To: Design
From: Engineering manager
Subject: Cardboard corgi desk companion robot

A school coding club wants a cardboard corgi that sits on a desk and answers when spoken to. Members will build one, then use it to show how speech, code and motion connect. They have plain machines and hand tools, and will mend it themselves. We need one unit a year.

**What it does**
- A phone app turns speech into commands and sends them over a Bluetooth serial link. A greeting lights the eyes and lifts arms and ears, a compliment blinks the eyes, and a farewell lets everything drop to rest.
- Each arm and each ear moves on its own through a quarter turn, in half a second or less.
- Either arm can fold across the chest, at least 30 mm past the middle.
- It notices a hand up to 200 mm away near its head.

**Size and stability**
- In every pose it stays within 320 mm wide, 240 mm deep and 470 mm high.
- It weighs no more than 500 g. The power bank lies beside it and counts in neither limit.
- It stands on a desk tilted 10 degrees in any direction.

**Power and safety**
- It runs at 5 V from the club's power bank, which gives 2.4 A at USB type A outlets. Lasting draw is at most 11 W.
- One lead reaches the robot, and new code is loaded through that same lead.
- One press stops all motion while the logic stays alive. The control and whatever carries it must bear an 11 N press.
- Children will hold the limbs. A held limb must not damage its drive or shut down the power bank.
- Paint meets EN 71-3, and solder is free of lead.

**Use and repair**
- It is used indoors, on a dry desk, for short sessions.
- The wiring can be reached without tools.

The designer's answer:

**What the corgi has to carry**

The limbs carry only themselves. An arm of about 5 g with its centre 34 mm from the shoulder needs 0.005 × 9.81 × 0.034 = 1.7 mN·m when level. The harder cases are a child holding a limb, a thumb on the stop switch, and a tall flat figure on a tilted desk.

**A flat dog in front of a deep box**

A flat figure needs something to stand on. I estimate the centre of mass at 230 mm above the desk, so a 10 degree tilt moves it 230 × tan 10° = 41 mm. The legs must stand at least that far ahead of it.

A weighted foot would do this but spends the 500 g on ballast. An upright carton behind the dog gives the same footprint and houses the wiring. It is 130 mm wide, 165 mm deep and 345 mm high, and puts the centre of mass an estimated 49 mm behind the legs. Half the depth would move the carton's own centre 41 mm forward. As the carton is about a third of the mass, that costs some 14 mm and leaves 35 mm, which is too little.

The carton is folded from 0.6 mm card. In 2 mm card its front, sides, floor and roof would add about 190 g (0.19 m² × 1.4 mm at 0.7 g/cm³), taking the estimated 360 g past the limit. The back wall is 2 mm card and keeps the thin box square.

Gluing the figure straight onto the carton would be simpler, but a micro servo reaches 16 mm behind its mounting tabs. I stand the figure off on four card ribs, with 25 mm between the torso frame and the carton. The deepest servo then clears the carton by 7 mm, and the leads run in the gap.

**Four servos along the slanted edges**

One motor with strings could lift all the limbs, but not one at a time. Four 9 g servos can, each with its limb on its own horn. They stall at 0.17 N·m, and I count on 0.06 N·m lasting, about 35 times what a level arm needs. At 500 degrees a second a quarter turn takes 0.18 s. In free motion the output's plain bearing carries only a few grams.

The torso is a square on its corner, and the head has slanted temples. Each servo lies just outside one of these edges in an open fork of two card layers, 4 mm in all, with its tabs glued on the prongs. At stall each tab takes 0.17 / 0.028 = 6 N.

**Arms that cross without touching**

The shoulders are 128 mm apart and each arm reaches 99 mm, so each passes the middle by 35 mm. In one plane they would collide. Arms under 64 mm would avoid that but never reach the middle.

I set the right servo 4 mm deeper, on two brackets behind the yoke, and put a 2 mm shim under the left arm. That leaves 4 mm of air between the arms. Over a 99 mm reach it is used up by 2.3 degrees of lean, so the sketch must also bring one arm back before it crosses the other.

**Three layers of frame**

The torso frame runs from the legs to the ears. One cut therefore places both legs, all four ribs and three servos. The head frame doubles the ear forks, and the yoke doubles the left shoulder's fork and carries the boards. LED flanges, screw heads and rib tabs act as dowels, so the layers need no jig.

All card is laser-cut. For one unit this needs no tooling, and it allows slots with 0.4 mm of play that glue fills. Scored lines on bare backs show where the torso meets its frame and where limbs meet their horn pads. Show faces get water-based acrylic to EN 71-3.

**One lead, one switch, and fuses for held limbs**

An Arduino Uno runs the sketch, an HC-05 module is the radio, and an FC-51 infrared module looks out over the head. The Uno's own USB fuse is rated 500 mA, while two servos starting take 2 × 0.65 = 1.3 A. The supply therefore enters a distribution board that plugs onto the Uno. The board is etched FR4 with SAC305 solder. A short link carries data on to the Uno's jack.

The sketch isn't in the model yet. It must move at most two servos at once, stop each servo's pulses 0.5 s after its move begins, whether or not the limb has arrived, and only then start another. A free quarter turn needs 0.18 s, and a raised limb then rests on gear friction. Running draw is 2 × 0.14 + 0.13 = 0.41 A, and starting draw is 1.43 A. Each servo has a resettable fuse that holds 0.25 A and trips by 0.5 A, below the stall current. The main fuse trips by 2.2 A.

A rocker in the roof cuts the servo rail only. A 2 mm plate doubles the roof there, and its tongue bears on the back wall.

**Leads and plugs**

No lead crosses a moving joint. Plugs and spare lead pass through a window in the carton's front. Eye, sensor, switch and link plugs have two, three, four and five ways, and the servo headers are shrouded, so each kind of lead fits only its own kind of socket. A cable tie at 100 mm height anchors the USB lead to the carton.

**Building and opening it**

1. Fold and glue the carton, its switch plate and its back wall.
2. Build the figure face down, and plug in everything while the boards lie open.
3. Join figure and carton with both standing on the desk. The ribs have 1 mm of play in the carton, so feet and carton settle before the glue sets. Then snap in the rocker, tie the USB lead, and run clear tape across the chin to the carton's sides.
4. Power up so that the servos go to rest, then screw on the horns. Twenty teeth give 18 degree steps, so at most 9 degrees are trimmed in the sketch.
5. Glue on the limbs and click on the lid.

The lid uncovers an 84 × 280 mm hatch. Servos, horns and LEDs sit in hot-melt, which a drop of alcohol releases.

**Check against the brief**

- Width, depth, height: met, at 285 × 214 × 421 mm against 320 × 240 × 470 mm. Width is with ears at rest, height with ears raised.
- Mass: 360 g estimated against 500 g; to be weighed.
- Tilt of 10 degrees: atan(49/230) = 12 degrees forward, atan(65/230) = 16 degrees sideways on the carton alone and atan(143/230) = 32 degrees backward, all estimated; to be tested.
- Separate quarter turns: met, 90 degrees on each of four axes.
- Half a second: 0.18 s from the servo's speed; to be tested with limbs on.
- Arm past the middle: met, 35 mm against 30 mm.
- Voice commands and eyes: hardware provided; to be tested with the app.
- Hand at 200 mm: the sensor is rated to 300 mm; to be tested.
- 5 V and 11 W lasting: met, with 0.41 × 5 = 2 W running; in a fault the main fuse trips by 2.2 A, which is 11 W.
- One lead, also for code: met, as the USB lead moves from the power bank to a computer, with the rocker off, and the link carries its data on to the Uno.
- One press stops motion, logic alive: the rocker cuts the servos only; that gear friction then holds a raised limb is to be tested.
- Press of 11 N: about 0.14 MPa on the tongue if it takes everything; the rocker and the thin roof are to be tested.
- Held limb: a stalled servo draws 0.65 A until its pulses stop, and trips its own fuse if they go on; what its gears bear when a limb is forced is to be tested. All four at once would ask 4 × 0.65 + 0.13 = 2.7 A at a full 5 V, which can shut down the 2.4 A power bank. With a sketch that moves at most two servos at once and stops each servo's pulses after 0.5 s, at most two can stall and ask 2 × 0.65 + 0.13 = 1.43 A. Every sketch that the club loads must keep to this; to be tested with all four limbs held.
- EN 71-3 paint and lead-free solder: met by specification for our own paint and joints; the bought modules are to be checked.
- Wiring without tools: the lid opens by hand; reaching every plug is to be tested.
- One unit a year: met, with no tooling.
- Plain machines and hand tools: gluing, soldering and screwing suit them; whether the club has a laser cutter must be asked, or the card cut elsewhere.
- Indoors on a dry desk: card and white glue suit this, as long as they stay dry.

I accept two weak spots. A horn screw can be reached only after its limb is unglued. The figure is glued to the carton, so later repairs to the wiring go through the hatch. The arms' small gap stays open, as it depends on flat card and on the sketch: it must be measured with the limbs on, and the shim made thicker if the arms can touch.

design.py (build123d, millimetres) builds the pieces and their assembly, and ends with product, the parts list, where each made piece names the folder of its shop programs. Its other words: bodies: what moves as one, the first standing still; joins: how the copies of a body hold; joints: a tree, each at 0 in the pose drawn; cables: drawn only; order: each copy with the way it comes from, and how far; show: about six seconds of the product at work; beside: lies by the product; in_place: wound, tied or threaded where it sits; yearly: how many are made in a year; spec: the ratings, loads, sizes and flows of such a product; drives: what moves each axis; tools: tool points with their payload. Part 1 of 2:

FILE: design.py
"""A cardboard corgi desk companion. Four micro servos swing its arms and ears; its eyes light."""

import math

from build123d import *


BOARD = 2  # painted card of the figure and its frames
CARD = 0.6  # folding card of the carton, thickness
PLAY = 0.4  # tab in slot, horn in pad; the glue fills it
LEAD_IN = 1  # on tabs, hooks and the mouths of forks
TIP_R = 1  # blunts the corners that a hand meets
SCORE, SCORE_DEPTH = 0.15, 0.3  # line engraved in a bare back, on which the next piece is laid

# Figure
DIAGONAL = 230  # torso is a square that stands on a corner; the head is as wide, with a square chin and a flat top
TORSO_Z = 138
CHIN_Z = 208
HEAD_HEIGHT, HEAD_TOP = 180, 110
EYE_X, EYE_Z, EYE_HOLE = 38, 324, 5.3
ARM_LENGTH, ARM_WIDTH, ARM_PIVOT = 130, 26, 31
EAR_HEIGHT, EAR_PIVOT = 56, 23
LEG_X, LEG_WIDTH = 48.5, 25
LEG_LENGTH = 115  # upper end
FOOT_LENGTH, FOOT_HEIGHT = 28, 25
FOOT_LAP = LEG_WIDTH  # glue lap, flush with the leg's inner edge
TAPE_Z, TAPE_WIDTH, TAPE_FILM, TAPE_LAP = 231, 24, 0.1, 25

# Back faces of the card layers; the carton's front is y = 0
TORSO_Y = -27
HEAD_Y = TORSO_Y - BOARD
FRAME_Y = TORSO_Y + BOARD
YOKE_Y = FRAME_Y + BOARD

# Axes: each servo lies along a slanted edge of the torso or the head
SHOULDER_X, SHOULDER_Z = 64, 200
EAR_X, EAR_Z = 88, 366
TEMPLE = math.degrees(math.atan2(HEAD_HEIGHT - DIAGONAL / 2, (DIAGONAL - HEAD_TOP) / 2))
SHOULDER_SEATS = [(-SHOULDER_X, SHOULDER_Z, 45), (SHOULDER_X, SHOULDER_Z, 135)]
EAR_SEATS = [(-EAR_X, EAR_Z, 180 + TEMPLE), (EAR_X, EAR_Z, -TEMPLE)]
SWEEP = 90
LEFT_ARM_POSE, LEFT_EAR_POSE = 87, 90
SHOULDER_Y = [TORSO_Y, YOKE_Y]  # the right servo sits deeper and the left arm on a shim: 4 of air lies between the arms' planes

# SG90 micro servo and its horn; heights count from the underside of its tabs
SERVO_LENGTH, SERVO_WIDTH = 23.2, 12.2
SERVO_MIDDLE = (SERVO_LENGTH - SERVO_WIDTH) / 2
SERVO_BASE, SERVO_SEAM, SERVO_TOP, SERVO_TOWER, SPLINE_TOP = -16, -12, 6.5, 10, 13
TAB_SPAN, TAB_HOLES, TAB_THICK = 32, 28, 2.5
SERVO_LEAD = (-SERVO_WIDTH / 2 - 1, 0, SERVO_SEAM - 1)  # outlet
SPLINE_D, SPLINE_TEETH, SPLINE_DEPTH, SPLINE_LENGTH = 4.8, 20, 0.25, 2.5
HORN_LENGTH, HORN_HUB, HORN_TIP, HORN_BLADE = 32, 7, 4, 1.5
HORN_SEAT, HORN_FACE = 13.7, 15.5
HORN_SCREW = 5
PAD_LENGTH, PAD_WIDTH = 40, 16

# Frames behind the figure
FORK_WIDTH, FORK_ROOT, FORK_TIP, FORK_PLAY = 34, 26, 4, 0.8
FRAME_HALF, FRAME_BOTTOM, YOKE_BOTTOM, FRAME_SHOULDER = 68, 100, 168, 178
NECK_HALF, NECK_Z, COLLAR_HALF, COLLAR_Z, COLLAR_TOP = 16, 230, 29, 243, 251
FRAME_WINDOW, CHEST_WINDOW, CHEST_WINDOW_Z = (60, 58), (40, 42), 197
FRAME_WAIST, FRAME_WAIST_Z = (20, 46), 144
BAR_HALF, BAR_BOTTOM, BAR_WAIST, BAR_TOP, BAR_CORNER = 94, 329, 346, 360, 66
BROW_HALF, BROW_BOTTOM = 48, 316
STEM_HALF, STEM_BOTTOM, STEM_WINDOW, STEM_WINDOW_Z = 20, 240, (24, 64), 292
MAST_HALF, MAST_TOP = 10, 384
RIB_LENGTH, RIB_TAB, RIB_WINDOW, RIB_LEAD_IN = 50, 30, (34, 13), 3
RIB_NOSE, HEAD_RIB_NOSE = 8, 5  # the lower pair enters the carton first
RIB_PLAY = 1  # in the carton's slots, so that feet and carton settle on the desk while the glue is wet
RIB_SEATS, HEAD_RIB_SEATS = [(-50, 140, 90), (50, 140, 90)], [(-33, 336, 0), (33, 336, 0)]
M3_HOLE, M3_IN_CARD, M3_HEAD_ROOM, M3_NUT = 3.2, 3.4, 6.2, 2.4
LED_FLANGE_ROOM = 6.2
SENSOR_SCREW, YOKE_SCREW = 10, 25

# Carton
CARTON_WIDTH, STAND_DEPTH, CARTON_HEIGHT = 130, 165, 345
CARTON_DEPTH = STAND_DEPTH - BOARD  # up to the back wall
FOLD = CARD  # inside radius of every fold
CORNER = FOLD + CARD
FLAP_HEIGHT, FLAP_START = 58, 4
WINDOW_WIDTH, WINDOW_BOTTOM, WINDOW_TOP, WINDOW_R = 60, 115, 280, 6  # both boards pass through it
LIP, TONGUE = 10, 40  # glue lips and locating tongues for the back wall
HATCH_WIDTH, HATCH_HEIGHT, HATCH_Z = 84, 280, 170  # a hand's way in through the back wall
LID_LAP, LID_FINGER, LID_WAIST = 8, 20, 20
STIFFENER_MIDDLE, STIFFENER_END = 56, 18  # heights of the plate round the finger hole
HOOK_Z, UPPER_HOOK_X, LOWER_HOOK_X = 110, 52, 48  # unlike spans, so that the lid goes on one way up only
HOOKS = [(UPPER_HOOK_X, HOOK_Z), (LOWER_HOOK_X, -HOOK_Z)]
HOOK_NECK, HOOK_DROP, NOSE_ROOT, NOSE_TIP = 14, 27, 4, 1.5
NIB_DROP, NIB_CATCH, NIB_HOLE = 24, 0.6, 3  # each nose is a spring whose nib clicks into the back wall
HOOK_THROAT = CARD + BOARD + PLAY
HOOK_DEPTH = HOOK_THROAT + NOSE_ROOT
TIE_Z, TIE_WIDTH, TIE_THICK, TIE_SLOT = 100, 2.5, 1, (1.5, 3)  # anchor of the USB lead
SWITCH_Y, SWITCH_CUTOUT = 147, (19.4, 13.2)  # KCD1 rocker in the roof, pressed toward the desk
SWITCH_PLATE = (CARTON_WIDTH - 2 * (LIP + LEAD_IN), 2 * (CARTON_DEPTH - SWITCH_Y))  # passes between the lips

# Arduino Uno R3 pattern; x runs from the middle of its USB edge
PCB, PITCH, PIN, PIN_HOLE = 1.6, 2.54, 0.64, 1
GRIP = 0.04
CONTACT = PIN - GRIP
UNO_X, UNO_Z = -4, 178
UNO_LENGTH, UNO_WIDTH, UNO_ROW = 68.6, 53.3, 9.5 * PITCH
UNO_HOLES = [(14, -24.1), (66, -19.1), (66, 8.9)]
UNO_STRIPS = [(14.5 * PITCH, -UNO_ROW, 8), (22.5 * PITCH, -UNO_ROW, 6), (21.5 * PITCH, UNO_ROW, 8), (11.9 * PITCH, UNO_ROW, 10)]
SOCKET_HEIGHT, HEADER_HEIGHT, PIN_LENGTH, PIN_TAIL = 8.5, 2.5, 6, 3
UNO_JACK = (-6, 11.4)  # mouth of its USB jack
STANDOFF, STANDOFF_D = SOCKET_HEIGHT + HEADER_HEIGHT, 5  # round and untapped, to stand beside the barrel jack

# Distribution board and its connectors
SHIELD_LENGTH, SHIELD_WIDTH, SHIELD_R = 71, 57, 3
SERVO_HEADERS = [(33, -13, -90), (33, 13, 90), (49, -13, -90), (49, 13, 90)]  # arms, then ears; signal pin outermost
EYE_SOCKETS = [(58, -12.5, 90), (58, 12.5, 90)]
SENSOR_SOCKET, SWITCH_SOCKET, LINK_SOCKET, RADIO_SOCKET = (58, 0, 90), (23.5, 13, 90), (15, 13, 90), (41, 0, 90)
EYE_WAYS, SENSOR_WAYS, SWITCH_WAYS, LINK_WAYS = 2, 3, 4, 5  # each kind of lead has its own size of plug
RADIO_WAYS = 6  # the last pin is clipped and its hole blanked, as a key
USB_SOCKET = (13.5, -4, 180)
XH_PITCH, XH_HEIGHT, XH_FLOOR, XH_PLUG, XH_WALL, XH_DEPTH, XH_OFFSET = 2.5, 7, 2, 7.8, 0.8, 5.75, -0.5  # JST XH
PLUG_HEIGHT, PLUG_KEY, SHROUD_WALL, SHROUD_PLAY = 14, 0.8, 0.8, 0.2  # JR servo plug, keyed by two bevels
USB_A_SHELL, USB_B_SHELL = (12, 4.5), (8, 7.3)  # USB 2.0 type A and type B
USB_A_DEPTH, USB_B_DEPTH, USB_B_FACE, USB_B_AXIS, USB_BODY, USB_RELIEF = 10, 9, 15, 6, 22, 10
USB_B_PINS = [(0, 1.25, 0.92), (0, -1.25, 0.92), (2, -1.25, 0.92), (2, 1.25, 0.92), (4.71, 6.02, 2.33), (4.71, -6.02, 2.33)]

# FC-51 infrared sensor; y runs up from its screw
SENSOR_Z, SENSOR_LENGTH, SENSOR_WIDTH, SENSOR_FOOT = 369, 31, 14, -7.5
DIODE_X, DIODE_Z, DIODE_TILT, DIODE_LEGS = 3.3, 392, 20, 2.6

# Power bank
BANK_SIZE, BANK_AT, BANK_TURN = (152, 62, 22), (-262, 140), 12
BANK_PORTS, BANK_INLET = (3, 20, 37), 52
BANK_EDGE_R, BANK_END_R, TORCH = 8, 2, (5, 10)

WIRE_D, SWITCH_WIRE_D, LINK_D, USB_D = 1.2, 1.6, 3.5, 4.5
USB_X = UNO_X + USB_SOCKET[1]
ON_FLOOR = (Align.CENTER, Align.CENTER, Align.MIN)


def seat(x, y, turn):
    return Location((x, y), turn)


def mirrored(half):
    """An outline that is symmetric about x = 0, from its right half."""
    return [*half, *[(-x, y) for x, y in reversed(half) if x]]


def row(count, pitch=PITCH):
    return [((k - (count - 1) / 2) * pitch, 0) for k in range(count)]


def open_side(turn):
    """The side of a servo, +1 or -1 along its own y, that faces away from the figure."""
    return math.copysign(1, math.cos(math.radians(turn)))


def add_forks(seats):
    """Two prongs round each servo, open away from the figure."""
    for x, z, turn in seats:
        with Locations(seat(x, z, turn)):
            with Locations((SERVO_MIDDLE, open_side(turn) * (FORK_TIP - FORK_ROOT) / 2)):
                Rectangle(FORK_WIDTH, FORK_ROOT + FORK_TIP)
            with Locations((SERVO_MIDDLE, 0)):
                Rectangle(SERVO_LENGTH + FORK_PLAY, SERVO_WIDTH + FORK_PLAY, mode=Mode.SUBTRACT)
                with Locations(*[(u, open_side(turn) * FORK_TIP) for u, _ in row(2, SERVO_LENGTH + FORK_PLAY)]):
                    RegularPolygon(LEAD_IN, 4, mode=Mode.SUBTRACT)


def cut_rib_slots(seats):
    with Locations(*[seat(*s) for s in seats]):
        Rectangle(RIB_TAB + PLAY, BOARD + PLAY, mode=Mode.SUBTRACT)


def pad_mark(turn):
    """The scored line that places and clocks a horn pad on its limb."""
    with BuildSketch(mode=Mode.PRIVATE) as mark:
        SlotOverall(PAD_LENGTH + 2 * SCORE, PAD_WIDTH + 2 * SCORE, rotation=turn)
        SlotOverall(PAD_LENGTH, PAD_WIDTH, rotation=turn, mode=Mode.SUBTRACT)
    return mark.sketch


def horn_outline(play=0):
    reach = (HORN_LENGTH - HORN_TIP) / 2
    hub, tip = (HORN_HUB + play) / 2, (HORN_TIP + play) / 2
    lean = math.degrees(math.acos((hub - tip) / reach))
    at_hub, at_tip = Vector(hub, 0).rotate(Axis.Z, lean), Vector(reach, 0) + Vector(tip, 0).rotate(Axis.Z, lean)
    with BuildSketch(mode=Mode.PRIVATE) as outline:
        Polygon(*mirrored([(at_hub.X, -at_hub.Y), (at_tip.X, -at_tip.Y), (at_tip.X, at_tip.Y), (at_hub.X, at_hub.Y)]), align=None)
        Circle(hub)
        with Locations(*row(2, 2 * reach)):
            Circle(tip)
    return outline.sketch


def spline_points():
    return [Vector(SPLINE_D / 2 - SPLINE_DEPTH * (k % 2), 0).rotate(Axis.Z, k * 180 / SPLINE_TEETH) for k in range(2 * SPLINE_TEETH)]


def uno_screws():
    return [(UNO_X + y, UNO_Z + x) for x, y in UNO_HOLES]


# ---- Card pieces of the figure


def make_head():
    with BuildPart() as head:
        with BuildSketch() as outline:
            Polygon(*mirrored([(0, 0), (DIAGONAL / 2, DIAGONAL / 2), (HEAD_TOP / 2, HEAD_HEIGHT)]), align=None)
            fillet(outline.vertices(), TIP_R)
        extrude(amount=BOARD)
        with Locations((-EYE_X, EYE_Z - CHIN_Z), (EYE_X, EYE_Z - CHIN_Z)):
            Hole(EYE_HOLE / 2)
    return head.part


def make_torso():
    with BuildPart() as torso:
        with BuildSketch() as outline:
            RegularPolygon(DIAGONAL / 2, 4)
            fillet(outline.vertices(), TIP_R)
        extrude(amount=BOARD)
        # scored line that meets the edge of the frame's window
        with BuildSketch():
            RectangleRounded(*FRAME_WINDOW, WINDOW_R)
            RectangleRounded(*[size - 2 * SCORE for size in FRAME_WINDOW], WINDOW_R - SCORE, mode=Mode.SUBTRACT)
        extrude(amount=SCORE_DEPTH, mode=Mode.SUBTRACT)
    return torso.part


def make_arm():
    with BuildPart() as arm:
        with BuildSketch():
            with Locations((0, ARM_PIVOT - ARM_LENGTH / 2)):
                RectangleRounded(ARM_WIDTH, ARM_LENGTH, TIP_R)
        extrude(amount=BOARD)
        extrude(pad_mark(90), amount=SCORE_DEPTH, mode=Mode.SUBTRACT)
    return arm.part


def make_ear():
    with BuildPart() as ear:
        with BuildSketch() as outline:
            Polygon(*mirrored([(EAR_HEIGHT, -EAR_PIVOT), (0, EAR_HEIGHT - EAR_PIVOT)]), align=None)
            fillet(outline.vertices(), TIP_R)
        extrude(amount=BOARD)
        extrude(pad_mark(0), amount=SCORE_DEPTH, mode=Mode.SUBTRACT)
    return ear.part


def make_leg():
    with BuildPart() as leg:
        with BuildSketch():
            Rectangle(LEG_WIDTH, LEG_LENGTH, align=(Align.CENTER, Align.MIN))
        extrude(amount=BOARD)
    return leg.part


def make_foot():
    with BuildPart() as foot:
        with BuildSketch() as outline:
            Polygon((-FOOT_LAP, 0), (FOOT_LENGTH, 0), (0, FOOT_HEIGHT), (-FOOT_LAP, FOOT_HEIGHT), align=None)
            fillet(outline.vertices().sort_by(Axis.X)[-1], TIP_R)
        extrude(amount=BOARD)
    return foot.part


def add_chest(bottom):
    """The plate that both torso layers share, with the left shoulder's fork and a land for the right one's brackets."""
    Polygon(*mirrored([(FRAME_HALF, bottom), (FRAME_HALF, FRAME_SHOULDER), (NECK_HALF, NECK_Z), (COLLAR_HALF, COLLAR_Z), (COLLAR_HALF, COLLAR_TOP)]), align=None)
    add_forks(SHOULDER_SEATS[:1])
    with Locations(seat(*SHOULDER_SEATS[1]) * Pos(SERVO_MIDDLE, FORK_ROOT)):
        Rectangle(FORK_WIDTH, FORK_ROOT - (SERVO_WIDTH + FORK_PLAY) / 2, align=(Align.CENTER, Align.MAX))
    with Locations((0, CHEST_WINDOW_Z)):
        RectangleRounded(*CHEST_WINDOW, WINDOW_R, mode=Mode.SUBTRACT)


def add_crossbar():
    """The stem and bar behind the head that both frames share, with the ear forks, the sensor's mast and the slots of the head ribs."""
    Polygon(*mirrored([(STEM_HALF, STEM_BOTTOM), (STEM_HALF, BAR_BOTTOM), (BAR_HALF, BAR_BOTTOM), (BAR_CORNER, BAR_TOP),
                       (BAR_CORNER - BAR_TOP + BAR_WAIST, BAR_WAIST), (MAST_HALF, BAR_WAIST), (MAST_HALF, MAST_TOP)]), align=None)
    add_forks(EAR_SEATS)
    with Locations((0, STEM_WINDOW_Z)):
        RectangleRounded(*STEM_WINDOW, WINDOW_R, mode=Mode.SUBTRACT)
    cut_rib_slots(HEAD_RIB_SEATS)


def make_torso_frame():
    """Runs from the legs to the ears, so that one cut places both legs and all four ribs; carries the sensor"""
    with BuildPart() as frame:
        with BuildSketch():
            add_chest(FRAME_BOTTOM)
            add_crossbar()
            with Locations(*row(2, 2 * LEG_X)):
                Rectangle(LEG_WIDTH + PLAY, LEG_LENGTH, align=(Align.CENTER, Align.MIN), mode=Mode.SUBTRACT)
            with Locations((0, TORSO_Z)):
                RectangleRounded(*FRAME_WINDOW, WINDOW_R, mode=Mode.SUBTRACT)
            with Locations((-FRAME_HALF, FRAME_WAIST_Z), (FRAME_HALF, FRAME_WAIST_Z)):
                RectangleRounded(*FRAME_WAIST, WINDOW_R, mode=Mode.SUBTRACT)
            cut_rib_slots(RIB_SEATS)
        extrude(amount=BOARD)
        with Locations(*uno_screws()):
            Hole(M3_HEAD_ROOM / 2)
        with Locations((0, SENSOR_Z)):
            Hole(M3_IN_CARD / 2)
    return frame.part


def make_torso_yoke():
    """Doubles the left shoulder's fork and carries the controller; its three screw heads dowel it to the frame"""
    with BuildPart() as yoke:
        with BuildSketch():
            add_chest(YOKE_BOTTOM)
        extrude(amount=BOARD)
        with Locations(*uno_screws()):
            Hole(M3_IN_CARD / 2)
    return yoke.part


def make_shoulder_bracket():
    """Two of these form the right shoulder's fork behind the yoke, flush with three edges of its land"""
    with BuildPart() as bracket:
        with BuildSketch():
            add_forks([(0, 0, 0)])
        extrude(amount=BOARD)
    return bracket.part


def make_head_frame():
    """First layer behind the head: the LEDs' flanges dowel it to the face, and its notch takes the torso's corner"""
    with BuildPart() as frame:
        with BuildSketch():
            with Locations((0, BROW_BOTTOM)):
                Rectangle(2 * BROW_HALF, BAR_BOTTOM - BROW_BOTTOM, align=(Align.CENTER, Align.MIN))
            add_crossbar()
            with Locations((0, TORSO_Z)):
                RegularPolygon(DIAGONAL / 2, 4, mode=Mode.SUBTRACT)
        extrude(amount=BOARD)
        with Locations((-EYE_X, EYE_Z), (EYE_X, EYE_Z)):
            Hole(LED_FLANGE_ROOM / 2)
        with Locations((0, SENSOR_Z)):
            Hole(M3_HEAD_ROOM / 2)
    return frame.part


def make_rib(floor=TORSO_Y, nose=RIB_NOSE):
    """Holds the figure off the carton, with a tab in each"""
    tab, end = RIB_TAB / 2, RIB_LENGTH / 2
    with BuildPart() as rib:
        with BuildSketch() as outline:
            Polygon(*mirrored([(tab, floor), (tab, FRAME_Y), (end, FRAME_Y), (end, 0), (tab, 0), (tab, nose)]), align=None)
            chamfer(outline.vertices().group_by(Axis.Y)[0], LEAD_IN)
            chamfer(outline.vertices().group_by(Axis.Y)[-1], RIB_LEAD_IN)
            with Locations((0, FRAME_Y / 2)):
                RectangleRounded(*RIB_WINDOW, WINDOW_R, mode=Mode.SUBTRACT)
        extrude(amount=BOARD / 2, both=True)
    return rib.part


def make_head_rib():
    """A rib whose longer tab dowels both frames together"""
    return make_rib(HEAD_Y, HEAD_RIB_NOSE)


def make_horn_pad():
    """Keys an arm or ear to its horn"""
    with BuildPart() as pad:
        with BuildSketch():
            SlotOverall(PAD_LENGTH, PAD_WIDTH)
            add(horn_outline(PLAY), mode=Mode.SUBTRACT)
        extrude(amount=-BOARD)
    return pad.part


def make_arm_shim():
    """Steps the left arm forward; it has the pad's outline"""
    with BuildPart() as shim:
        with BuildSketch():
            SlotOverall(PAD_LENGTH, PAD_WIDTH)
        extrude(amount=BOARD)
    return shim.part


# ---- Carton


def channel(width, depth):
    """Section of a panel on y = 0 with a wall folded up at each side."""
    with BuildSketch(mode=Mode.PRIVATE) as section:
        RectangleRounded(width, 2 * (depth + CORNER), CORNER, align=(Align.CENTER, Align.MIN))
        with Locations((0, CARD)):
            RectangleRounded(width - 2 * CARD, 2 * (depth + CORNER), FOLD, align=(Align.CENTER, Align.MIN), mode=Mode.SUBTRACT)
        with Locations((0, depth)):
            Rectangle(2 * width, 4 * (depth + CORNER), align=(Align.CENTER, Align.MIN), mode=Mode.SUBTRACT)
    return section.sketch


def make_carton():
    """One folded blank: the front, four walls, four pointed flaps that are glued on the sides, and two lips for the back wall."""
    middle = Plane.XY.offset(CARTON_HEIGHT / 2)
    with BuildPart() as carton:
        with BuildSketch(Plane.XZ.offset(-FLAP_START)):
            add(channel(CARTON_WIDTH + 2 * CARD, CORNER))
        extrude(amount=FLAP_START - CARTON_DEPTH)
        with BuildSketch(Plane.YZ.offset(CARTON_WIDTH / 2), Plane.YZ.offset(-CARTON_WIDTH / 2 - CARD)):
            Polygon((FLAP_START, CORNER), (CARTON_DEPTH, CORNER), ((FLAP_START + CARTON_DEPTH) / 2, FLAP_HEIGHT), align=None)
        extrude(amount=CARD)
        mirror(about=middle)
        with BuildSketch(middle):
            with Locations((0, CARTON_DEPTH / 2)):
                RectangleRounded(CARTON_WIDTH, CARTON_DEPTH, CORNER)
                RectangleRounded(CARTON_WIDTH - 2 * CARD, CARTON_DEPTH - 2 * CARD, FOLD, mode=Mode.SUBTRACT)
                Rectangle(CARTON_WIDTH - 2 * LIP, CARTON_DEPTH, align=(Align.CENTER, Align.MIN), mode=Mode.SUBTRACT)
        extrude(amount=CARTON_HEIGHT / 2 - CORNER, both=True)
        with BuildSketch(Plane(middle.origin, x_dir=(0, 0, -1), z_dir=(1, 0, 0))):
            add(channel(CARTON_HEIGHT, CARTON_DEPTH))
        extrude(amount=CARTON_WIDTH / 2 - CORNER, both=True)
        # window for the plugs, slots for the ribs and the cable tie
        with BuildSketch(Plane.XZ):
            with Locations((UNO_X, WINDOW_BOTTOM)):
                RectangleRounded(WINDOW_WIDTH, WINDOW_TOP - WINDOW_BOTTOM, WINDOW_R, align=(Align.CENTER, Align.MIN))
            with Locations(*[seat(*s) for s in RIB_SEATS + HEAD_RIB_SEATS]):
                Rectangle(RIB_TAB + RIB_PLAY, BOARD + RIB_PLAY)
            with Locations(*[(USB_X + x, TIE_Z) for x, _ in row(2, USB_D + TIE_SLOT[0])]):
                Rectangle(*TIE_SLOT)
        extrude(amount=-CARD, mode=Mode.SUBTRACT)
        # tongues of floor and roof, which locate the back wall
        with BuildSketch(Plane.XY, Plane.XY.offset(CARTON_HEIGHT - CARD)):
            with Locations((0, CARTON_DEPTH + BOARD / 2)):
                Rectangle(TONGUE, BOARD)
        extrude(amount=CARD)
        # cut-out for the switch
        with BuildSketch(Plane.XY.offset(CARTON_HEIGHT)):
            with Locations((0, SWITCH_Y)):
                Rectangle(*SWITCH_CUTOUT)
        extrude(amount=-CARD, mode=Mode.SUBTRACT)
    return carton.part


def make_switch_plate():
    """Doubles the roof round the switch; its tongue bears in the back wall"""
    with BuildPart() as plate:
        with BuildSketch() as outline:
            Rectangle(*SWITCH_PLATE)
            with Locations((0, (SWITCH_PLATE[1] + BOARD) / 2)):
                Rectangle(TONGUE, BOARD)
            chamfer(outline.vertices().group_by(Axis.Y)[-1], LEAD_IN)
            chamfer(outline.vertices().group_by(Axis.Y)[0], SWITCH_PLATE[1] / 2)
            Rectangle(*SWITCH_CUTOUT, mode=Mode.SUBTRACT)
        extrude(amount=BOARD)
    return plate.part


def make_back_wall():
    """Keeps the thin carton square and frames the hatch"""
    with BuildPart() as wall:
        with BuildSketch():
            Rectangle(CARTON_WIDTH, CARTON_HEIGHT, align=(Align.CENTER, Align.MIN))
            # notches for the tongues of floor, roof and switch plate
            Rectangle(TONGUE + PLAY, 2 * CARD + PLAY, mode=Mode.SUBTRACT)
            with Locations((0, CARTON_HEIGHT)):
                Rectangle(TONGUE + PLAY, 2 * (CARD + BOARD), mode=Mode.SUBTRACT)
            with Locations((0, HATCH_Z)):
                RectangleRounded(HATCH_WIDTH, HATCH_HEIGHT, WINDOW_R, mode=Mode.SUBTRACT)
            # a slot for each hook, and a hole for its nib
            with Locations(*[(side * x, HATCH_Z + z - HOOK_NECK / 2) for x, z in HOOKS for side in (-1, 1)]):
                Rectangle(BOARD + PLAY, HOOK_NECK + HOOK_DROP + LEAD_IN, align=(Align.CENTER, Align.MIN), mode=Mode.SUBTRACT)
                with Locations((0, NIB_CATCH + PLAY / 2 - NIB_DROP)):
                    Rectangle(BOARD + PLAY, NIB_HOLE, align=(Align.CENTER, Align.MAX), mode=Mode.SUBTRACT)
        extrude(amount=BOARD)
    return wall.part


def hook_nose():
    """The part of a hook that drops behind the back wall: depth and height, from the middle of its neck. The nib holds by a flank of 45 degrees."""
    neck, rise = -HOOK_NECK / 2, PLAY + NIB_CATCH
    nib, tip = neck - NIB_DROP, neck - HOOK_DROP
    return [(HOOK_THROAT, neck), (HOOK_THROAT, nib + rise), (HOOK_THROAT - rise, nib), (HOOK_THROAT + PLAY, tip), (HOOK_THROAT + PLAY + NOSE_TIP, tip), (HOOK_DEPTH, neck)]


def lid_edge(hook_x):
    """Half the width of the lid's flat between a pair of hooks."""
    return hook_x + CARD / 2 - CORNER


def make_lid():
    """Clicks over the hatch on four folded hooks; a finger in its hole lifts it off against a thumb on the roof"""
    upper, lower, top = lid_edge(UPPER_HOOK_X), lid_edge(LOWER_HOOK_X), HATCH_HEIGHT / 2 + LID_LAP
    with BuildPart() as lid:
        with BuildSketch(Plane.XZ) as panel:
            Polygon(*mirrored([(lower, -top), (lower, -LID_WAIST), (upper, LID_WAIST), (upper, top)]), align=None)
            corners = panel.vertices().group_by(Axis.Y)
            fillet(corners[0] + corners[-1], WINDOW_R)
            with Locations((0, HOOK_Z)):
                Circle(LID_FINGER / 2, mode=Mode.SUBTRACT)
        extrude(amount=-CARD)
        for x, z in HOOKS:
            with BuildSketch(Plane.XY.offset(z)):
                add(channel(2 * x + CARD, HOOK_DEPTH))
                Rectangle(HATCH_WIDTH, 2 * CORNER, mode=Mode.SUBTRACT)
            extrude(amount=HOOK_NECK / 2, both=True)
            with BuildSketch(Plane.YZ.offset(-x), Plane.YZ.offset(x)):
                with Locations((0, z)):
                    Polygon(*hook_nose(), align=None)
            extrude(amount=CARD / 2, both=True)
    return lid.part


def make_lid_stiffener():
    """Carries a pull at the finger hole to the upper hooks; it lies flush with the hole and the lid's edges"""
    half = lid_edge(UPPER_HOOK_X)
    with BuildPart() as stiffener:
        with BuildSketch() as outline:
            Polygon(*mirrored([(0, -STIFFENER_MIDDLE / 2), (half, -STIFFENER_END / 2), (half, STIFFENER_END / 2), (0, STIFFENER_MIDDLE / 2)]), align=None)
            fillet(outline.vertices(), TIP_R)
            Circle(LID_FINGER / 2, mode=Mode.SUBTRACT)
        extrude(amount=BOARD)
    return stiffener.part


def make_tape():
    side, chin, face = CARTON_WIDTH / 2, TAPE_Z + TAPE_WIDTH - CHIN_Z, HEAD_Y - BOARD
    with BuildPart() as tape:
        with BuildSketch():
            Polygon(*mirrored([(chin + TAPE_FILM, face - TAPE_FILM), (side + TAPE_FILM, -TAPE_FILM), (side + TAPE_FILM, TAPE_LAP)]), align=None)
            Polygon(*mirrored([(chin, face), (side, 0), (side, TAPE_LAP)]), align=None, mode=Mode.SUBTRACT)
        extrude(amount=TAPE_WIDTH)
    return tape.part


def make_cable_tie():
    """Round the USB lead and through the carton's front"""
    with BuildPart() as tie:
        with BuildSketch():
            for grow, mode in ((TIE_THICK, Mode.ADD), (0, Mode.SUBTRACT)):
                with Locations((0, -USB_D / 2)):
                    Circle(USB_D / 2 + grow, mode=mode)
                    Rectangle(USB_D + 2 * grow, USB_D / 2 + CARD + grow, align=(Align.CENTER, Align.MIN), mode=mode)
        extrude(amount=TIE_WIDTH / 2, both=True)
        with Locations((0, CARD, 0)):
            Box(4.5, 3.5, 4.5, align=(Align.MIN, Align.MIN, Align.CENTER))
    return tie.part


# ---- Servo


def make_servo_case():
    with BuildPart() as case:
        with BuildSketch(Plane.XY.offset(SERVO_BASE)):
            with Locations((SERVO_MIDDLE, 0)):
                RectangleRounded(SERVO_LENGTH, SERVO_WIDTH, 0.8)
        extrude(amount=SERVO_TOP - SERVO_BASE)
        # seams of the three-part case
        with BuildSketch(Plane.XY.offset(SERVO_SEAM), Plane.XY.offset(-1.5)):
            with Locations((SERVO_MIDDLE, 0)):
                Rectangle(SERVO_LENGTH, SERVO_WIDTH)
                RectangleRounded(SERVO_LENGTH - 0.4, SERVO_WIDTH - 0.4, 0.6, mode=Mode.SUBTRACT)
        extrude(amount=0.3, mode=Mode.SUBTRACT)
        # slotted tabs
        with BuildSketch():
            with Locations((SERVO_MIDDLE, 0)):
                RectangleRounded(TAB_SPAN, SERVO_WIDTH, 0.8)
                with Locations(*row(2, TAB_HOLES)):
                    Circle(1, mode=Mode.SUBTRACT)
                with Locations(*row(2, TAB_SPAN)):
                    Rectangle(TAB_SPAN - TAB_HOLES, 1.1, mode=Mode.SUBTRACT)
        extrude(amount=TAB_THICK)
        # gear tower, with the output's plain bearing
        with BuildSketch(Plane.XY.offset(SERVO_TOP)):
            Circle(5.8)
            SlotCenterPoint((3, 0), (6, 0), 5.5)
        extrude(amount=SERVO_TOWER - SERVO_TOP)
        with Locations((0, 0, SERVO_TOWER)):
            Hole(SPLINE_D / 2 + 0.05, SERVO_TOWER - SERVO_TOP)
        # wells of the four case screws, and the lead's outlet
        with Locations((SERVO_MIDDLE, 0, SERVO_BASE)):
            with GridLocations(SERVO_LENGTH - 3.4, SERVO_WIDTH - 3.4, 2, 2):
                Cylinder(1.1, 0.6, align=ON_FLOOR, mode=Mode.SUBTRACT)
        with Locations(SERVO_LEAD):
            Box(1.5, 4, 1.6, align=(Align.MIN, Align.CENTER, Align.CENTER))
    return case.part


def make_servo_output():
    with BuildPart() as output:
        with Locations((0, 0, SERVO_TOP)):
            Cylinder(SPLINE_D / 2, SPLINE_TOP - SPLINE_LENGTH - SERVO_TOP, align=ON_FLOOR)
        with BuildSketch(Plane.XY.offset(SPLINE_TOP)):
            Polygon(*spline_points(), align=None)
        extrude(amount=-SPLINE_LENGTH)
        with Locations((0, 0, SPLINE_TOP)):
            Hole(1, HORN_SCREW + 0.5)
    return output.part


def make_horn():
    with BuildPart() as horn:
        with BuildSketch(Plane.XY.offset(HORN_FACE)):
            add(horn_outline())
            with PolarLocations(9.5, 2):
                with Locations(*row(5, 2.2)):
                    Circle(0.5, mode=Mode.SUBTRACT)
        extrude(amount=-HORN_BLADE)
        with BuildSketch(Plane.XY.offset(HORN_FACE - HORN_BLADE)):
            Circle(HORN_HUB / 2)
        extrude(amount=SPLINE_TOP - SPLINE_LENGTH - HORN_FACE + HORN_BLADE)
        with BuildSketch(Plane.XY.offset(SPLINE_TOP)):
            Polygon(*spline_points(), align=None)
        extrude(amount=-SPLINE_LENGTH, mode=Mode.SUBTRACT)
        with Locations((0, 0, HORN_FACE)):
            CounterBoreHole(1.1, 2.3, HORN_FACE - HORN_SEAT)
    return horn.part


# ---- Boards and connectors


def shield_holes():
    """x, y and diameter of the connectors' pin holes."""
    groups = [(seat(x, y, 0), row(count)) for x, y, count in UNO_STRIPS]
    groups += [(seat(*s), row(3)) for s in SERVO_HEADERS] + [(seat(*RADIO_SOCKET), row(RADIO_WAYS))]
    groups += [(seat(*s), row(EYE_WAYS, XH_PITCH)) for s in EYE_SOCKETS]
    groups += [(seat(*s), row(ways, XH_PITCH)) for s, ways in ((SENSOR_SOCKET, SENSOR_WAYS), (SWITCH_SOCKET, SWITCH_WAYS), (LINK_SOCKET, LINK_WAYS))]
    holes = [((place * Pos(*pin)).position, PIN_HOLE) for place, pins in groups for pin in pins]
    return holes + [((seat(*USB_SOCKET) * Pos(x, y)).position, d) for x, y, d in USB_B_PINS]


def make_distribution_board():
    """Plugs onto the controller; feeds and connects servos, eyes, sensor and radio"""
    with BuildPart() as board:
        with BuildSketch():
            RectangleRounded(SHIELD_LENGTH, SHIELD_WIDTH, SHIELD_R, align=(Align.MIN, Align.CENTER))
            with Locations(*UNO_HOLES):
                Circle(M3_HOLE / 2, mode=Mode.SUBTRACT)
            for at, d in shield_holes():
                with Locations(at):
                    Circle(d / 2, mode=Mode.SUBTRACT)
        extrude(amount=PCB)
    return board.part


def make_controller():
    half = UNO_WIDTH / 2
    with BuildPart() as uno:
        with BuildSketch():
            Polygon((0, -half), (66, -half), (66, -24), (UNO_LENGTH, -21.5), (UNO_LENGTH, 11), (66, 13.5), (66, 25), (64.5, half), (0, half), align=None)
            with Locations(*UNO_HOLES):
                Circle(M3_HOLE / 2, mode=Mode.SUBTRACT)
        extrude(amount=PCB)
        # USB jack, type B
        with Locations((*UNO_JACK, PCB)):
            Box(16, 12, 10.5, align=(Align.MIN, Align.CENTER, Align.MIN))
            with Locations((0, 0, USB_B_AXIS)):
                Box(USB_B_DEPTH, USB_B_SHELL[0], USB_B_SHELL[1] - GRIP, align=(Align.MIN, Align.CENTER, Align.CENTER), mode=Mode.SUBTRACT)
        # barrel jack, processor, crystal, reset button, regulator and capacitors
        for x, y, size in [(4, -19, (14, 9, 10.5)), (46.5, -10, (36, 10, 7)), (19, 0, (11, 4.5, 3.5)), (6, 22.5, (6, 6, 3.5)), (7.5, -8.5, (6.5, 6.5, 1.8))]:
            with Locations((x, y, PCB)):
                Box(*size, align=ON_FLOOR)
        with Locations((18, -17, PCB), (25, -17, PCB)):
            Cylinder(3.1, 5.5, align=ON_FLOOR)
        # socket strips, and their solder points on the underside
        for x, y, count in UNO_STRIPS:
            with Locations((x, y, PCB)):
                Box(count * PITCH, PITCH, SOCKET_HEIGHT, align=ON_FLOOR)
                with Locations(*[(u, v, SOCKET_HEIGHT - PIN_LENGTH - 0.5) for u, v in row(count)]):
                    Box(CONTACT, CONTACT, SOCKET_HEIGHT, align=ON_FLOOR, mode=Mode.SUBTRACT)
                with Locations(*[(u, v, -PCB - 1.2) for u, v in row(count)]):
                    Cone(0.3, 0.8, 1.2, align=ON_FLOOR)
    return uno.part


def make_pin_header(count):
    with BuildPart() as header:
        Box(count * PITCH, PITCH, HEADER_HEIGHT, align=ON_FLOOR)
        with Locations(*[(x, y, -PIN_TAIL) for x, y in row(count)]):
            Box(PIN, PIN, PIN_TAIL + HEADER_HEIGHT + PIN_LENGTH, align=ON_FLOOR)
    return header.part


def plug_section(play=0):
    with BuildSketch(mode=Mode.PRIVATE) as section:
        Rectangle(3 * PITCH + play, PITCH + play)
        chamfer(section.vertices().group_by(Axis.Y)[0], PLUG_KEY)
    return section.sketch


def make_servo_header():
    """Its shroud takes the servo's plug one way round only."""
    wall = 2 * SHROUD_WALL + SHROUD_PLAY
    with BuildPart() as header:
        Box(3 * PITCH + wall, PITCH + wall, HEADER_HEIGHT + PIN_LENGTH, align=ON_FLOOR)
        with BuildSketch(Plane.XY.offset(HEADER_HEIGHT)):
            add(plug_section(SHROUD_PLAY))
        extrude(amount=PIN_LENGTH, mode=Mode.SUBTRACT)
        chamfer(header.faces().sort_by(Axis.Z)[-1].inner_wires()[0].edges(), SHROUD_WALL / 2)
        with Locations(*[(x, y, -PIN_TAIL) for x, y in row(3)]):
            Box(PIN, PIN, PIN_TAIL + HEADER_HEIGHT + PIN_LENGTH, align=ON_FLOOR)
    return header.part


def make_three_pin_plug():
    with BuildPart() as plug:
        extrude(plug_section(), amount=PLUG_HEIGHT)
        with Locations(*row(3)):
            Box(CONTACT, CONTACT, PIN_LENGTH + 0.5, align=ON_FLOOR, mode=Mode.SUBTRACT)
    return plug.part


def xh_section(count, inset):
    return (count + 1) * XH_PITCH - 2 * inset, XH_DEPTH - 2 * inset


def make_xh_socket(count):
    with BuildPart() as socket:
        with Locations((0, XH_OFFSET)):
            Box(*xh_section(count, 0), XH_HEIGHT, align=ON_FLOOR)
            with Locations((0, 0, XH_FLOOR)):
                Box(*xh_section(count, XH_WALL), XH_HEIGHT, align=ON_FLOOR, mode=Mode.SUBTRACT)
                with Locations((0, XH_DEPTH / 2)):
                    Box(1.2, 2 * XH_WALL, XH_HEIGHT, align=ON_FLOOR, mode=Mode.SUBTRACT)  # keyway
        with Locations(*[(x, y, -PIN_TAIL) for x, y in row(count, XH_PITCH)]):
            Box(PIN, PIN, PIN_TAIL + XH_HEIGHT - 1, align=ON_FLOOR)
    return socket.part


def make_xh_plug(count):
    with BuildPart() as plug:
        with Locations((0, XH_OFFSET, XH_FLOOR)):
            Box(*xh_section(count, XH_WALL), XH_PLUG, align=ON_FLOOR)
            with Locations((0, XH_DEPTH / 2 - XH_WALL)):
                Box(1, XH_WALL, XH_PLUG, align=ON_FLOOR)  # key
        with Locations(*row(count, XH_PITCH)):
            Box(CONTACT, CONTACT, XH_HEIGHT, align=ON_FLOOR, mode=Mode.SUBTRACT)
    return plug.part


def make_radio_socket():
    with BuildPart() as socket:
        Box(RADIO_WAYS * PITCH, PITCH, SOCKET_HEIGHT, align=ON_FLOOR)
        with Locations(*[(x, y, SOCKET_HEIGHT - PIN_LENGTH - 0.5) for x, y in row(RADIO_WAYS)[:-1]]):
            Box(CONTACT, CONTACT, SOCKET_HEIGHT, align=ON_FLOOR, mode=Mode.SUBTRACT)
        with Locations(*[(x, y, -PIN_TAIL) for x, y in row(RADIO_WAYS)]):
            Box(PIN, PIN, PIN_TAIL, align=ON_FLOOR)
    return socket.part


def make_radio():
    """HC-05 on its carrier, standing on its angled pins with the antenna at the free end; the unused STATE pin is clipped."""
    with BuildPart() as radio:
        Box(RADIO_WAYS * PITCH, PITCH, HEADER_HEIGHT, align=ON_FLOOR)
        with Locations(*[(x, y, -PIN_LENGTH) for x, y in row(RADIO_WAYS)[:-1]]):
            Box(PIN, PIN, PIN_LENGTH, align=ON_FLOOR)
        with Locations((0, (PITCH + PCB) / 2, 0)):
            Box(17, PCB, 38, align=ON_FLOOR)
            with Locations((0, PCB / 2 + 0.4, 10)):
                Box(13, 0.8, 27, align=ON_FLOOR)
            with Locations((0, PCB / 2 + 1.2, 13), (0, PCB / 2 + 1.2, 22)):
                Box(7, 1, 7, align=ON_FLOOR)
    return radio.part


def make_usb_socket():
    with BuildPart() as socket:
        with Locations((USB_B_FACE, 0, 0)):
            Box(16.5, 12, 11, align=(Align.MAX, Align.CENTER, Align.MIN))
        with BuildSketch(Plane.YZ.offset(USB_B_FACE)):
            with Locations((0, USB_B_AXIS)):
                Rectangle(USB_B_SHELL[0], USB_B_SHELL[1] - GRIP)
        extrude(amount=-USB_B_DEPTH, mode=Mode.SUBTRACT)
        for x, y, d in USB_B_PINS:
            with Locations((x, y, -PIN_TAIL)):
                Cylinder(d / 3, PIN_TAIL + 1, align=ON_FLOOR)
    return socket.part


def make_usb_plug(shell, depth, thick):
    """The shell points to -x from the socket's mouth; the lead leaves along +x."""
    with BuildPart() as plug:
        with BuildSketch(Plane.YZ.offset(1)):
            RectangleRounded(16, thick, 2)
        extrude(amount=USB_BODY - 7)
        with BuildSketch(Plane.YZ.offset(USB_BODY - 6)):
            RectangleRounded(16, thick, 2)
        with BuildSketch(Plane.YZ.offset(USB_BODY)):
            RectangleRounded(8, 7.5, 2)
        loft()
        with BuildSketch(Plane.YZ.offset(USB_BODY)):
            Circle(3.5)
        extrude(amount=USB_RELIEF, taper=4)
        with BuildSketch(Plane.YZ.offset(1)):
            Rectangle(*shell)
        extrude(amount=-depth - 1)
    return plug.part


def make_sensor_board():
    """Parts and pins on the back (-z), with the lead soldered to the pins; the diodes' legs bend forward over the head."""
    with BuildPart() as board:
        with BuildSketch():
            with Locations((0, SENSOR_FOOT)):
                Rectangle(SENSOR_WIDTH, SENSOR_LENGTH, align=(Align.CENTER, Align.MIN))
            Circle(M3_HOLE / 2, mode=Mode.SUBTRACT)
        extrude(amount=-PCB)
        # trimmer, comparator and pin header
        for x, y, size in [(-3.3, 10, (6.5, 6.5, 4.8)), (3.8, 10, (4, 5, 1.6)), (0, SENSOR_FOOT + HEADER_HEIGHT / 2, (3 * PITCH, HEADER_HEIGHT, PITCH))]:
            with Locations((x, y, -PCB)):
                Box(*size, align=(Align.CENTER, Align.CENTER, Align.MAX))
        with Locations(*[(x, SENSOR_FOOT, -PCB - PITCH / 2) for x, _ in row(3)]):
            Box(PIN, PIN_LENGTH, PIN, align=(Align.CENTER, Align.MAX, Align.CENTER))
    return board.part


def make_led(legs=4):
    with BuildPart() as led:
        Cylinder(2.9, 1, align=ON_FLOOR)
        Cylinder(2.5, 6.1, align=ON_FLOOR)
        with Locations((0, 0, 6.1)):
            Sphere(2.5)
        with Locations(*[(x, y, -legs) for x, y in row(2, 2.5)]):
            Box(0.5, 0.5, legs, align=ON_FLOOR)
    return led.part


def make_switch():
    with BuildPart() as switch:
        Box(21, 15, 2, align=ON_FLOOR)
        Box(19, 12.7, 11, align=(Align.CENTER, Align.CENTER, Align.MAX))
        with Locations(*[(x, y, -11) for x, y in row(2, 7)]):
            Box(0.8, 4.8, 6.1, align=(Align.CENTER, Align.CENTER, Align.MAX))
        with BuildSketch(Plane.XZ):
            Polygon((-8.3, 2), (8.3, 2), (8.3, 5.1), (-8.3, 3.1), align=None)
        extrude(amount=5, both=True)
    return switch.part


def make_power_bank():
    length, width, height = BANK_SIZE
    with BuildPart() as bank:
        with BuildSketch(Plane.YZ):
            RectangleRounded(width, height, BANK_EDGE_R, align=(Align.CENTER, Align.MIN))
        extrude(amount=length / 2, both=True)
        fillet(bank.edges().group_by(Axis.X)[0] + bank.edges().group_by(Axis.X)[-1], BANK_END_R)
        # seam of the two shells
        with BuildSketch(Plane.XY.offset(height / 2 - 0.2)):
            Rectangle(length, width)
            RectangleRounded(length - 0.6, width - 0.6, BANK_END_R, mode=Mode.SUBTRACT)
        extrude(amount=0.4, mode=Mode.SUBTRACT)
        # three outlets and the charging inlet
        with BuildSketch(Plane.XZ.offset(width / 2)):
            with Locations(*[(x, height / 2) for x in BANK_PORTS]):
                Rectangle(USB_A_SHELL[0], USB_A_SHELL[1] - GRIP)
            with Locations((BANK_INLET, height / 2)):
                Rectangle(7.5, 2.8)
        extrude(amount=-USB_A_DEPTH, mode=Mode.SUBTRACT)
        # torch lens that wraps the corner, the slit beside it, and the button
        with Locations((length / 2, -width / 2, height / 2)):
            Box(2 * TORCH[0], 4 * TORCH[0], TORCH[1], mode=Mode.SUBTRACT)
        with BuildSketch(Plane.XY.offset(height / 2)):
            with Locations((length / 2 - 0.5, 0.5 - width / 2)):
                RectangleRounded(2 * TORCH[0], 4 * TORCH[0], TORCH[0] - 1, align=(Align.MAX, Align.MIN))
        extrude(amount=TORCH[1] / 2, both=True)
        with Locations((length / 2 - TORCH[0] - 2, -width / 2, height / 2)):
            Box(1.5, 4, TORCH[1], mode=Mode.SUBTRACT)
        with BuildSketch(Plane.XY.offset(height)):
            with Locations((BANK_INLET + 2, 12 - width / 2)):
                Ellipse(5, 3)
        extrude(amount=0.5)
    return bank.part


# ---- Screws


def make_screw(d, length, head_d, head_height):
    with BuildPart() as screw:
        Cylinder(head_d / 2, head_height, align=ON_FLOOR)
        fillet(screw.edges().sort_by(Axis.Z)[-1], head_height * 0.6)
        Cylinder(d / 2, length, align=(Align.CENTER, Align.CENTER, Align.MAX))
    return screw.part


def make_nut():
    with BuildPart() as nut:
        with BuildSketch():
            RegularPolygon(5.5 / 2, 6, major_radius=False, rotation=30)
            Circle(1.5, mode=Mode.SUBTRACT)
        extrude(amount=M3_NUT)
    return nut.part


def make_standoff():
    with BuildPart() as standoff:
        Cylinder(STANDOFF_D / 2, STANDOFF, align=ON_FLOOR)
        Hole(M3_HOLE / 2)
    return standoff.part


# ---- Places


def facing(x, y, z, turn=0):
    """A flat piece that stands with its back at y and faces the viewer."""
    return Pos(x, y, z) * Rot(90, 0, 0) * Rot(0, 0, turn)


def rearward(y):
    """A board behind the neck, parts toward the carton, USB edge down."""
    return Plane((UNO_X, y, UNO_Z), x_dir=(0, 0, 1), z_dir=(0, 1, 0)).location


SERVOS = [facing(x, y, z, turn) for (x, z, turn), y in zip(SHOULDER_SEATS, SHOULDER_Y)] + [facing(x, HEAD_Y, z, turn) for x, z, turn in EAR_SEATS]
LEFT_ARM, RIGHT_ARM = facing(-SHOULDER_X, SHOULDER_Y[0], SHOULDER_Z, LEFT_ARM_POSE), facing(SHOULDER_X, SHOULDER_Y[1], SHOULDER_Z)
LEFT_EAR, RIGHT_EAR = facing(-EAR_X, HEAD_Y, EAR_Z, LEFT_EAR_POSE), facing(EAR_X, HEAD_Y, EAR_Z)
HORNS = [LEFT_ARM * Rot(0, 0, 90), RIGHT_ARM * Rot(0, 0, 90), LEFT_EAR, RIGHT_EAR]
ARMS = [LEFT_ARM * Pos(0, 0, HORN_FACE + BOARD), RIGHT_ARM * Pos(0, 0, HORN_FACE)]
EYES = [facing(x, HEAD_Y + 1, EYE_Z) for x in (-EYE_X, EYE_X)]
UNO = rearward(YOKE_Y + M3_NUT)
SHIELD = UNO * Pos(0, 0, PCB + STANDOFF)
SHIELD_TOP = SHIELD * Pos(0, 0, PCB)
STRIPS = [SHIELD * Pos(x, y) * Rot(180, 0, 0) for x, y, _ in UNO_STRIPS]
SERVO_PLUGS = [SHIELD_TOP * seat(*s) * Pos(0, 0, HEADER_HEIGHT) for s in SERVO_HEADERS]
EYE_PLUGS = [SHIELD_TOP * seat(*s) for s in EYE_SOCKETS]
SENSOR_PLUG, SWITCH_PLUG, LINK_PLUG = (SHIELD_TOP * seat(*s) for s in (SENSOR_SOCKET, SWITCH_SOCKET, LINK_SOCKET))
USB_B_PLUGS = [SHIELD_TOP * seat(*USB_SOCKET) * Pos(USB_B_FACE, 0, USB_B_AXIS), UNO * seat(*UNO_JACK, 180) * Pos(0, 0, PCB + USB_B_AXIS)]
SENSOR = facing(0, FRAME_Y + M3_NUT, SENSOR_Z)
DIODES = [Pos(x, FRAME_Y + M3_NUT, DIODE_Z) * Rot(90 - DIODE_TILT, 0, 0) * Pos(0, 0, DIODE_LEGS + 0.1) for x in (-DIODE_X, DIODE_X)]
SWITCH = Pos(0, SWITCH_Y, CARTON_HEIGHT)
BANK = seat(*BANK_AT, BANK_TURN)
USB_A_PLUG = BANK * Pos(BANK_PORTS[-1], -BANK_SIZE[1] / 2, BANK_SIZE[2] / 2) * Rot(0, 0, -90)


# ---- Leads


def end(place, at, out, across=(0, 0, 0)):
    """Where a lead leaves a part: the point, the way out, and the step from wire to wire."""
    point = (place * Pos(*at)).position
    return point, (place * Pos(*at) * Pos(*out)).position - point, (place * Pos(*at) * Pos(*across)).position - point


def lead(first, course, last, colours, d=WIRE_D):
    """Wires that run side by side from one end, through the points of the course, to the other."""
    points = [first[0], *map(Vector, course), last[0]]
    ways = [first[1], *[((b - a) / (b - a).length ** 2 + (c - b) / (c - b).length ** 2).normalized() for a, b, c in zip(points, points[1:], points[2:])], -last[1]]
    steps = [first[2]]
    for way in ways[1:-1]:
        across = steps[-1] - way * steps[-1].dot(way)
        steps.append(across.normalized() * d if across.length else across)
    steps.append(last[2])
    return [{"d": d, "finish": colour, "through": [["stand", list(p + s * k), list(w)] for p, w, s in zip(points, ways, steps)]} for (k, _), colour in zip(row(len(colours), 1), colours)]


def servo_lead(k, course):
    return lead(end(SERVO_PLUGS[k], (0, 0, PLUG_HEIGHT), (0, 0, 1), (PITCH, 0, 0)), course, end(SERVOS[k], SERVO_LEAD, (-1, 0, 0), (0, WIRE_D, 0)), ["brown plastic", "red plastic", "orange plastic"])


def xh_end(place, step=XH_PITCH):
    return end(place, (0, 0, XH_FLOOR + XH_PLUG), (0, 0, 1), (step, 0, 0))


def usb_end(place):
    return end(place, (USB_BODY + USB_RELIEF, 0, 0), (1, 0, 0))


def eye_lead(k, course):
    return lead(xh_end(EYE_PLUGS[k]), course, end(EYES[k], (0, 0, -4), (0, 0, -1), (2.5, 0, 0)), ["#1e8a5a plastic", "#14503a plastic"])

# Courses of the leads, from plug to part
USB_COURSE = [(-213, 64, 6), (-221, 35, 2.6), (-221, 13, 2.4), (-212, 2, 2.4), (-197, -1, 2.4), (-181, 4, 2.4), (-163, 9, 2.4), (-139, -5, 2.4),
              (-122, -29, 2.4), (-109, -35, 3), (-96, -33, 5), (-85, -25, 11), (-75, -16, 21), (-60, -12, 30), (-33, -11, 38), (-12, -8, 62),
              (USB_X, -3, TIE_Z - 20), (USB_X, -USB_D / 2, TIE_Z - TIE_WIDTH), (USB_X, -USB_D / 2, TIE_Z + TIE_WIDTH), (USB_X, -USB_D / 2, WINDOW_BOTTOM)]
# The servos' own leads are 250 long; what is spare hangs in a loop inside the carton
ARM_COURSES = [[(-17, 24, 208), (-19, 58, 186), (-21, 66, 148), (-23, 36, 130), (-26, 4, 150), (-33, -11, 166), (-50, -14, 173), (-66, -14, 178), (-73, -14, 186)],
               [(12, 26, 212), (19, 40, 230), (21, 30, 252), (21, 10, 259), (23, -7, 256), (30, -14, 238), (30, -14, 205), (36, -13, 182), (50, -11, 174), (66, -10, 178), (73, -10, 186)]]
EAR_COURSES = [[(-17, 20, 235), (-22, 16, 258), (-27, 2, 271), (-40, -7, 275), (-62, -6, 276), (-73, 2, 280), (-78, 9, 294), (-76, 2, 320), (-71, -9, 345), (-68, -15, 364), (-73.5, -16, 374)],
               [(9, 26, 230), (10, 46, 250), (13, 30, 272), (19, 2, 273), (34, -7, 277), (55, -8, 296), (70, -9, 322), (70, -11, 345), (68, -15, 364), (73.5, -16, 374)]]
EYE_COURSES = [[(-16, 12, 244), (-16, 8, 256), (-18, -4, 260), (-27, -10, 254), (-38, -10, 241), (-49, -10, 246), (-53, -10, 263), (-44, -11, 296), (-38, -14, 316)],
               [(8, 12, 244), (8, 9, 260), (10, -4, 270), (26, -10, 292), (38, -14, 316)]]
SENSOR_COURSE = [(-4, 12, 244), (-4, 9, 262), (-3, -4, 272), (0, -15, 300), (0, -19, 330)]
LINK_COURSE = [(9, 19, 188), (9, 28, 168), (8, 24, 138), (8, 4, 124), (7.5, -9, 128)]
# Long enough to be drawn up through the roof and pushed on the switch's tabs outside
SWITCH_COURSE = [(9, 20, 202), (6, 50, 190), (2, 90, 150), (0, 130, 180), (0, SWITCH_Y, 290)]

if __name__ == "__main__":
    case, output, horn, pad, bracket = make_servo_case(), make_servo_output(), make_horn(), make_horn_pad(), make_shoulder_bracket()
    arm, ear, leg, foot, rib, head_rib = make_arm(), make_ear(), make_leg(), make_foot(), make_rib(), make_head_rib()
    led, diode, plug, nut, standoff = make_led(), make_led(DIODE_LEGS), make_three_pin_plug(), make_nut(), make_standoff()
    servo_header, header_8, socket_2, plug_2 = make_servo_header(), make_pin_header(8), make_xh_socket(EYE_WAYS), make_xh_plug(EYE_WAYS)
    horn_screw, stud, usb_b_plug = make_screw(2, HORN_SCREW, 4, 1.6), make_screw(3, YOKE_SCREW, 5.7, 1.65), make_usb_plug(USB_B_SHELL, USB_B_DEPTH, 11)
    assembly = Compound(children=[
        Location() * make_carton(),  # Carton-1
        SWITCH * Pos(0, 0, -CARD - BOARD) * make_switch_plate(),  # Switch plate-1
        facing(0, STAND_DEPTH, 0) * make_back_wall(),  # Back wall-1
        Location((0, STAND_DEPTH + CARD, HATCH_Z), (0, 0, 180)) * make_lid(),  # Lid-1
        facing(0, STAND_DEPTH + CARD + BOARD, HATCH_Z + HOOK_Z) * make_lid_stiffener(),  # Lid stiffener-1
        facing(0, HEAD_Y, CHIN_Z) * make_head(),  # Head-1
        facing(0, TORSO_Y, TORSO_Z) * make_torso(),  # Torso-1
        *[facing(x, FRAME_Y, 0) * leg for x in (-LEG_X, LEG_X)],  # Leg
        facing(-LEG_X - LEG_WIDTH / 2, FRAME_Y, 0) * Rot(0, 180, 0) * foot,  # Foot-1
        facing(LEG_X + LEG_WIDTH / 2, YOKE_Y, 0) * foot,  # Foot-2
        facing(0, FRAME_Y, 0) * make_torso_frame(),  # Torso frame-1
        facing(0, YOKE_Y, 0) * make_torso_yoke(),  # Torso yoke-1
        *[SERVOS[1] * Rot(180, 0, 0) * Pos(0, 0, z) * bracket for z in (0, BOARD)],  # Shoulder bracket
        facing(0, TORSO_Y, 0) * make_head_frame(),  # Head frame-1
        *[Location((x, 0, z), (0, turn, 0)) * rib for x, z, turn in RIB_SEATS],  # Rib
        *[Location((x, 0, z), (0, turn, 0)) * head_rib for x, z, turn in HEAD_RIB_SEATS],  # Head rib
        Location((0, 0, TAPE_Z)) * make_tape(),  # Tape-1
        Location((USB_X, 0, TIE_Z)) * make_cable_tie(),  # Cable tie-1
        *[place * case for place in SERVOS],  # Servo case
        *[place * output for place in HORNS],  # Servo output
        *[place * horn for place in HORNS],  # Horn
        *[place * Pos(0, 0, HORN_SEAT) * horn_screw for place in HORNS],  # Horn screw
        *[place * Pos(0, 0, HORN_FACE) * pad for place in HORNS],  # Horn pad
        HORNS[0] * Pos(0, 0, HORN_FACE) * make_arm_shim(),  # Arm shim-1
        *[place * arm for place in ARMS],  # Arm
        *[place * Pos(0, 0, HORN_FACE) * ear for place in (LEFT_EAR, RIGHT_EAR)],  # Ear
        *[place * led for place in EYES],  # Eye LED
        SENSOR * make_sensor_board(),  # Sensor board-1
        DIODES[0] * diode,  # Sensor emitter-1
        DIODES[1] * diode,  # Sensor receiver-1
        *[facing(x, FRAME_Y, z) * stud for x, z in uno_screws()],  # Yoke screw
        facing(0, TORSO_Y, SENSOR_Z) * make_screw(3, SENSOR_SCREW, 5.7, 1.65),  # Sensor screw-1
        *[UNO * Pos(x, y, -M3_NUT) * nut for x, y in UNO_HOLES],  # Nut
        *[SENSOR * Pos(0, 0, z) * nut for z in (0, -PCB - M3_NUT)],  # Nut
        UNO * make_controller(),  # Controller-1
        *[UNO * Pos(x, y, PCB) * standoff for x, y in UNO_HOLES],  # Standoff
        SHIELD * make_distribution_board(),  # Distribution board-1
        *[SHIELD_TOP * Pos(x, y) * nut for x, y in UNO_HOLES],  # Nut
        *[STRIPS[k] * header_8 for k in (0, 2)],  # Header 8 pin
        STRIPS[1] * make_pin_header(6),  # Header 6 pin-1
        STRIPS[3] * make_pin_header(10),  # Header 10 pin-1
        *[SHIELD_TOP * seat(*s) * servo_header for s in SERVO_HEADERS],  # Servo header
        *[place * plug for place in SERVO_PLUGS],  # Three pin plug
        *[place * socket_2 for place in EYE_PLUGS],  # Two way socket
        *[place * plug_2 for place in EYE_PLUGS],  # Two way plug
        SENSOR_PLUG * make_xh_socket(SENSOR_WAYS),  # Sensor socket-1
        SENSOR_PLUG * make_xh_plug(SENSOR_WAYS),  # Sensor plug-1
        SWITCH_PLUG * make_xh_socket(SWITCH_WAYS),  # Four way socket-1
        SWITCH_PLUG * make_xh_plug(SWITCH_WAYS),  # Four way plug-1
        LINK_PLUG * make_xh_socket(LINK_WAYS),  # Five way socket-1
        LINK_PLUG * make_xh_plug(LINK_WAYS),  # Five way plug-1
        SHIELD_TOP * seat(*RADIO_SOCKET) * make_radio_socket(),  # Radio socket-1
        SHIELD_TOP * seat(*RADIO_SOCKET) * Pos(0, 0, SOCKET_HEIGHT) * make_radio(),  # Radio-1
        SHIELD_TOP * seat(*USB_SOCKET) * make_usb_socket(),  # USB socket-1
        *[place * usb_b_plug for place in USB_B_PLUGS],  # USB B plug
        USB_A_PLUG * make_usb_plug(USB_A_SHELL, USB_A_DEPTH, 8),  # USB A plug-1
        SWITCH * make_switch(),  # Switch-1
        BANK * make_power_bank(),  # Power bank-1
    ])


def card(folder, finish="card"):
    return {"folder": folder, "material": "card", "finish": finish}


def bought(name, finish, grams, material="PA6", **more):
    return {"bought": name, "finish": finish, "material": material, "grams": grams, **more}


def copies(name, count):
    return [f"{name}-{k + 1}" for k in range(count)]


def put(names, way, travel=30):
    return {"put": [names] if isinstance(names, str) else names, "from": list(way), "travel": travel}


FRONT, BACK, BELOW, ABOVE = (0, -1, 0), (0, 1, 0), (0, 0, -1), (0, 0, 1)
BROWN, GREY = "#38231a paint", "#9a9996 card"
SERVO = "SG90 micro servo 5 V 0.65 A"
SENSOR_UNIT = "FC-51 infrared proximity sensor 5 V 20 mA"
LIMBS = [("left arm", ["Arm-1", "Arm shim-1"], LEFT_ARM_POSE), ("right arm", ["Arm-2"], 0), ("left ear", ["Ear-1"], LEFT_EAR_POSE), ("right ear", ["Ear-2"], 0)]
HEADERS = [*copies("Header 8 pin", 2), "Header 6 pin-1", "Header 10 pin-1"]
SOCKETS = [*copies("Servo header", 4), *copies("Two way socket", 2), "Sensor socket-1", "Four way socket-1", "Five way socket-1", "Radio socket-1", "USB socket-1"]
PLUGS = [*copies("Three pin plug", 4), *copies("Two way plug", 2), "Sensor plug-1", "Four way plug-1", "Five way plug-1", "Radio-1", "USB B plug-1"]

product = {
    "name": "Cardboard corgi desk companion robot",
    "yearly": 1,
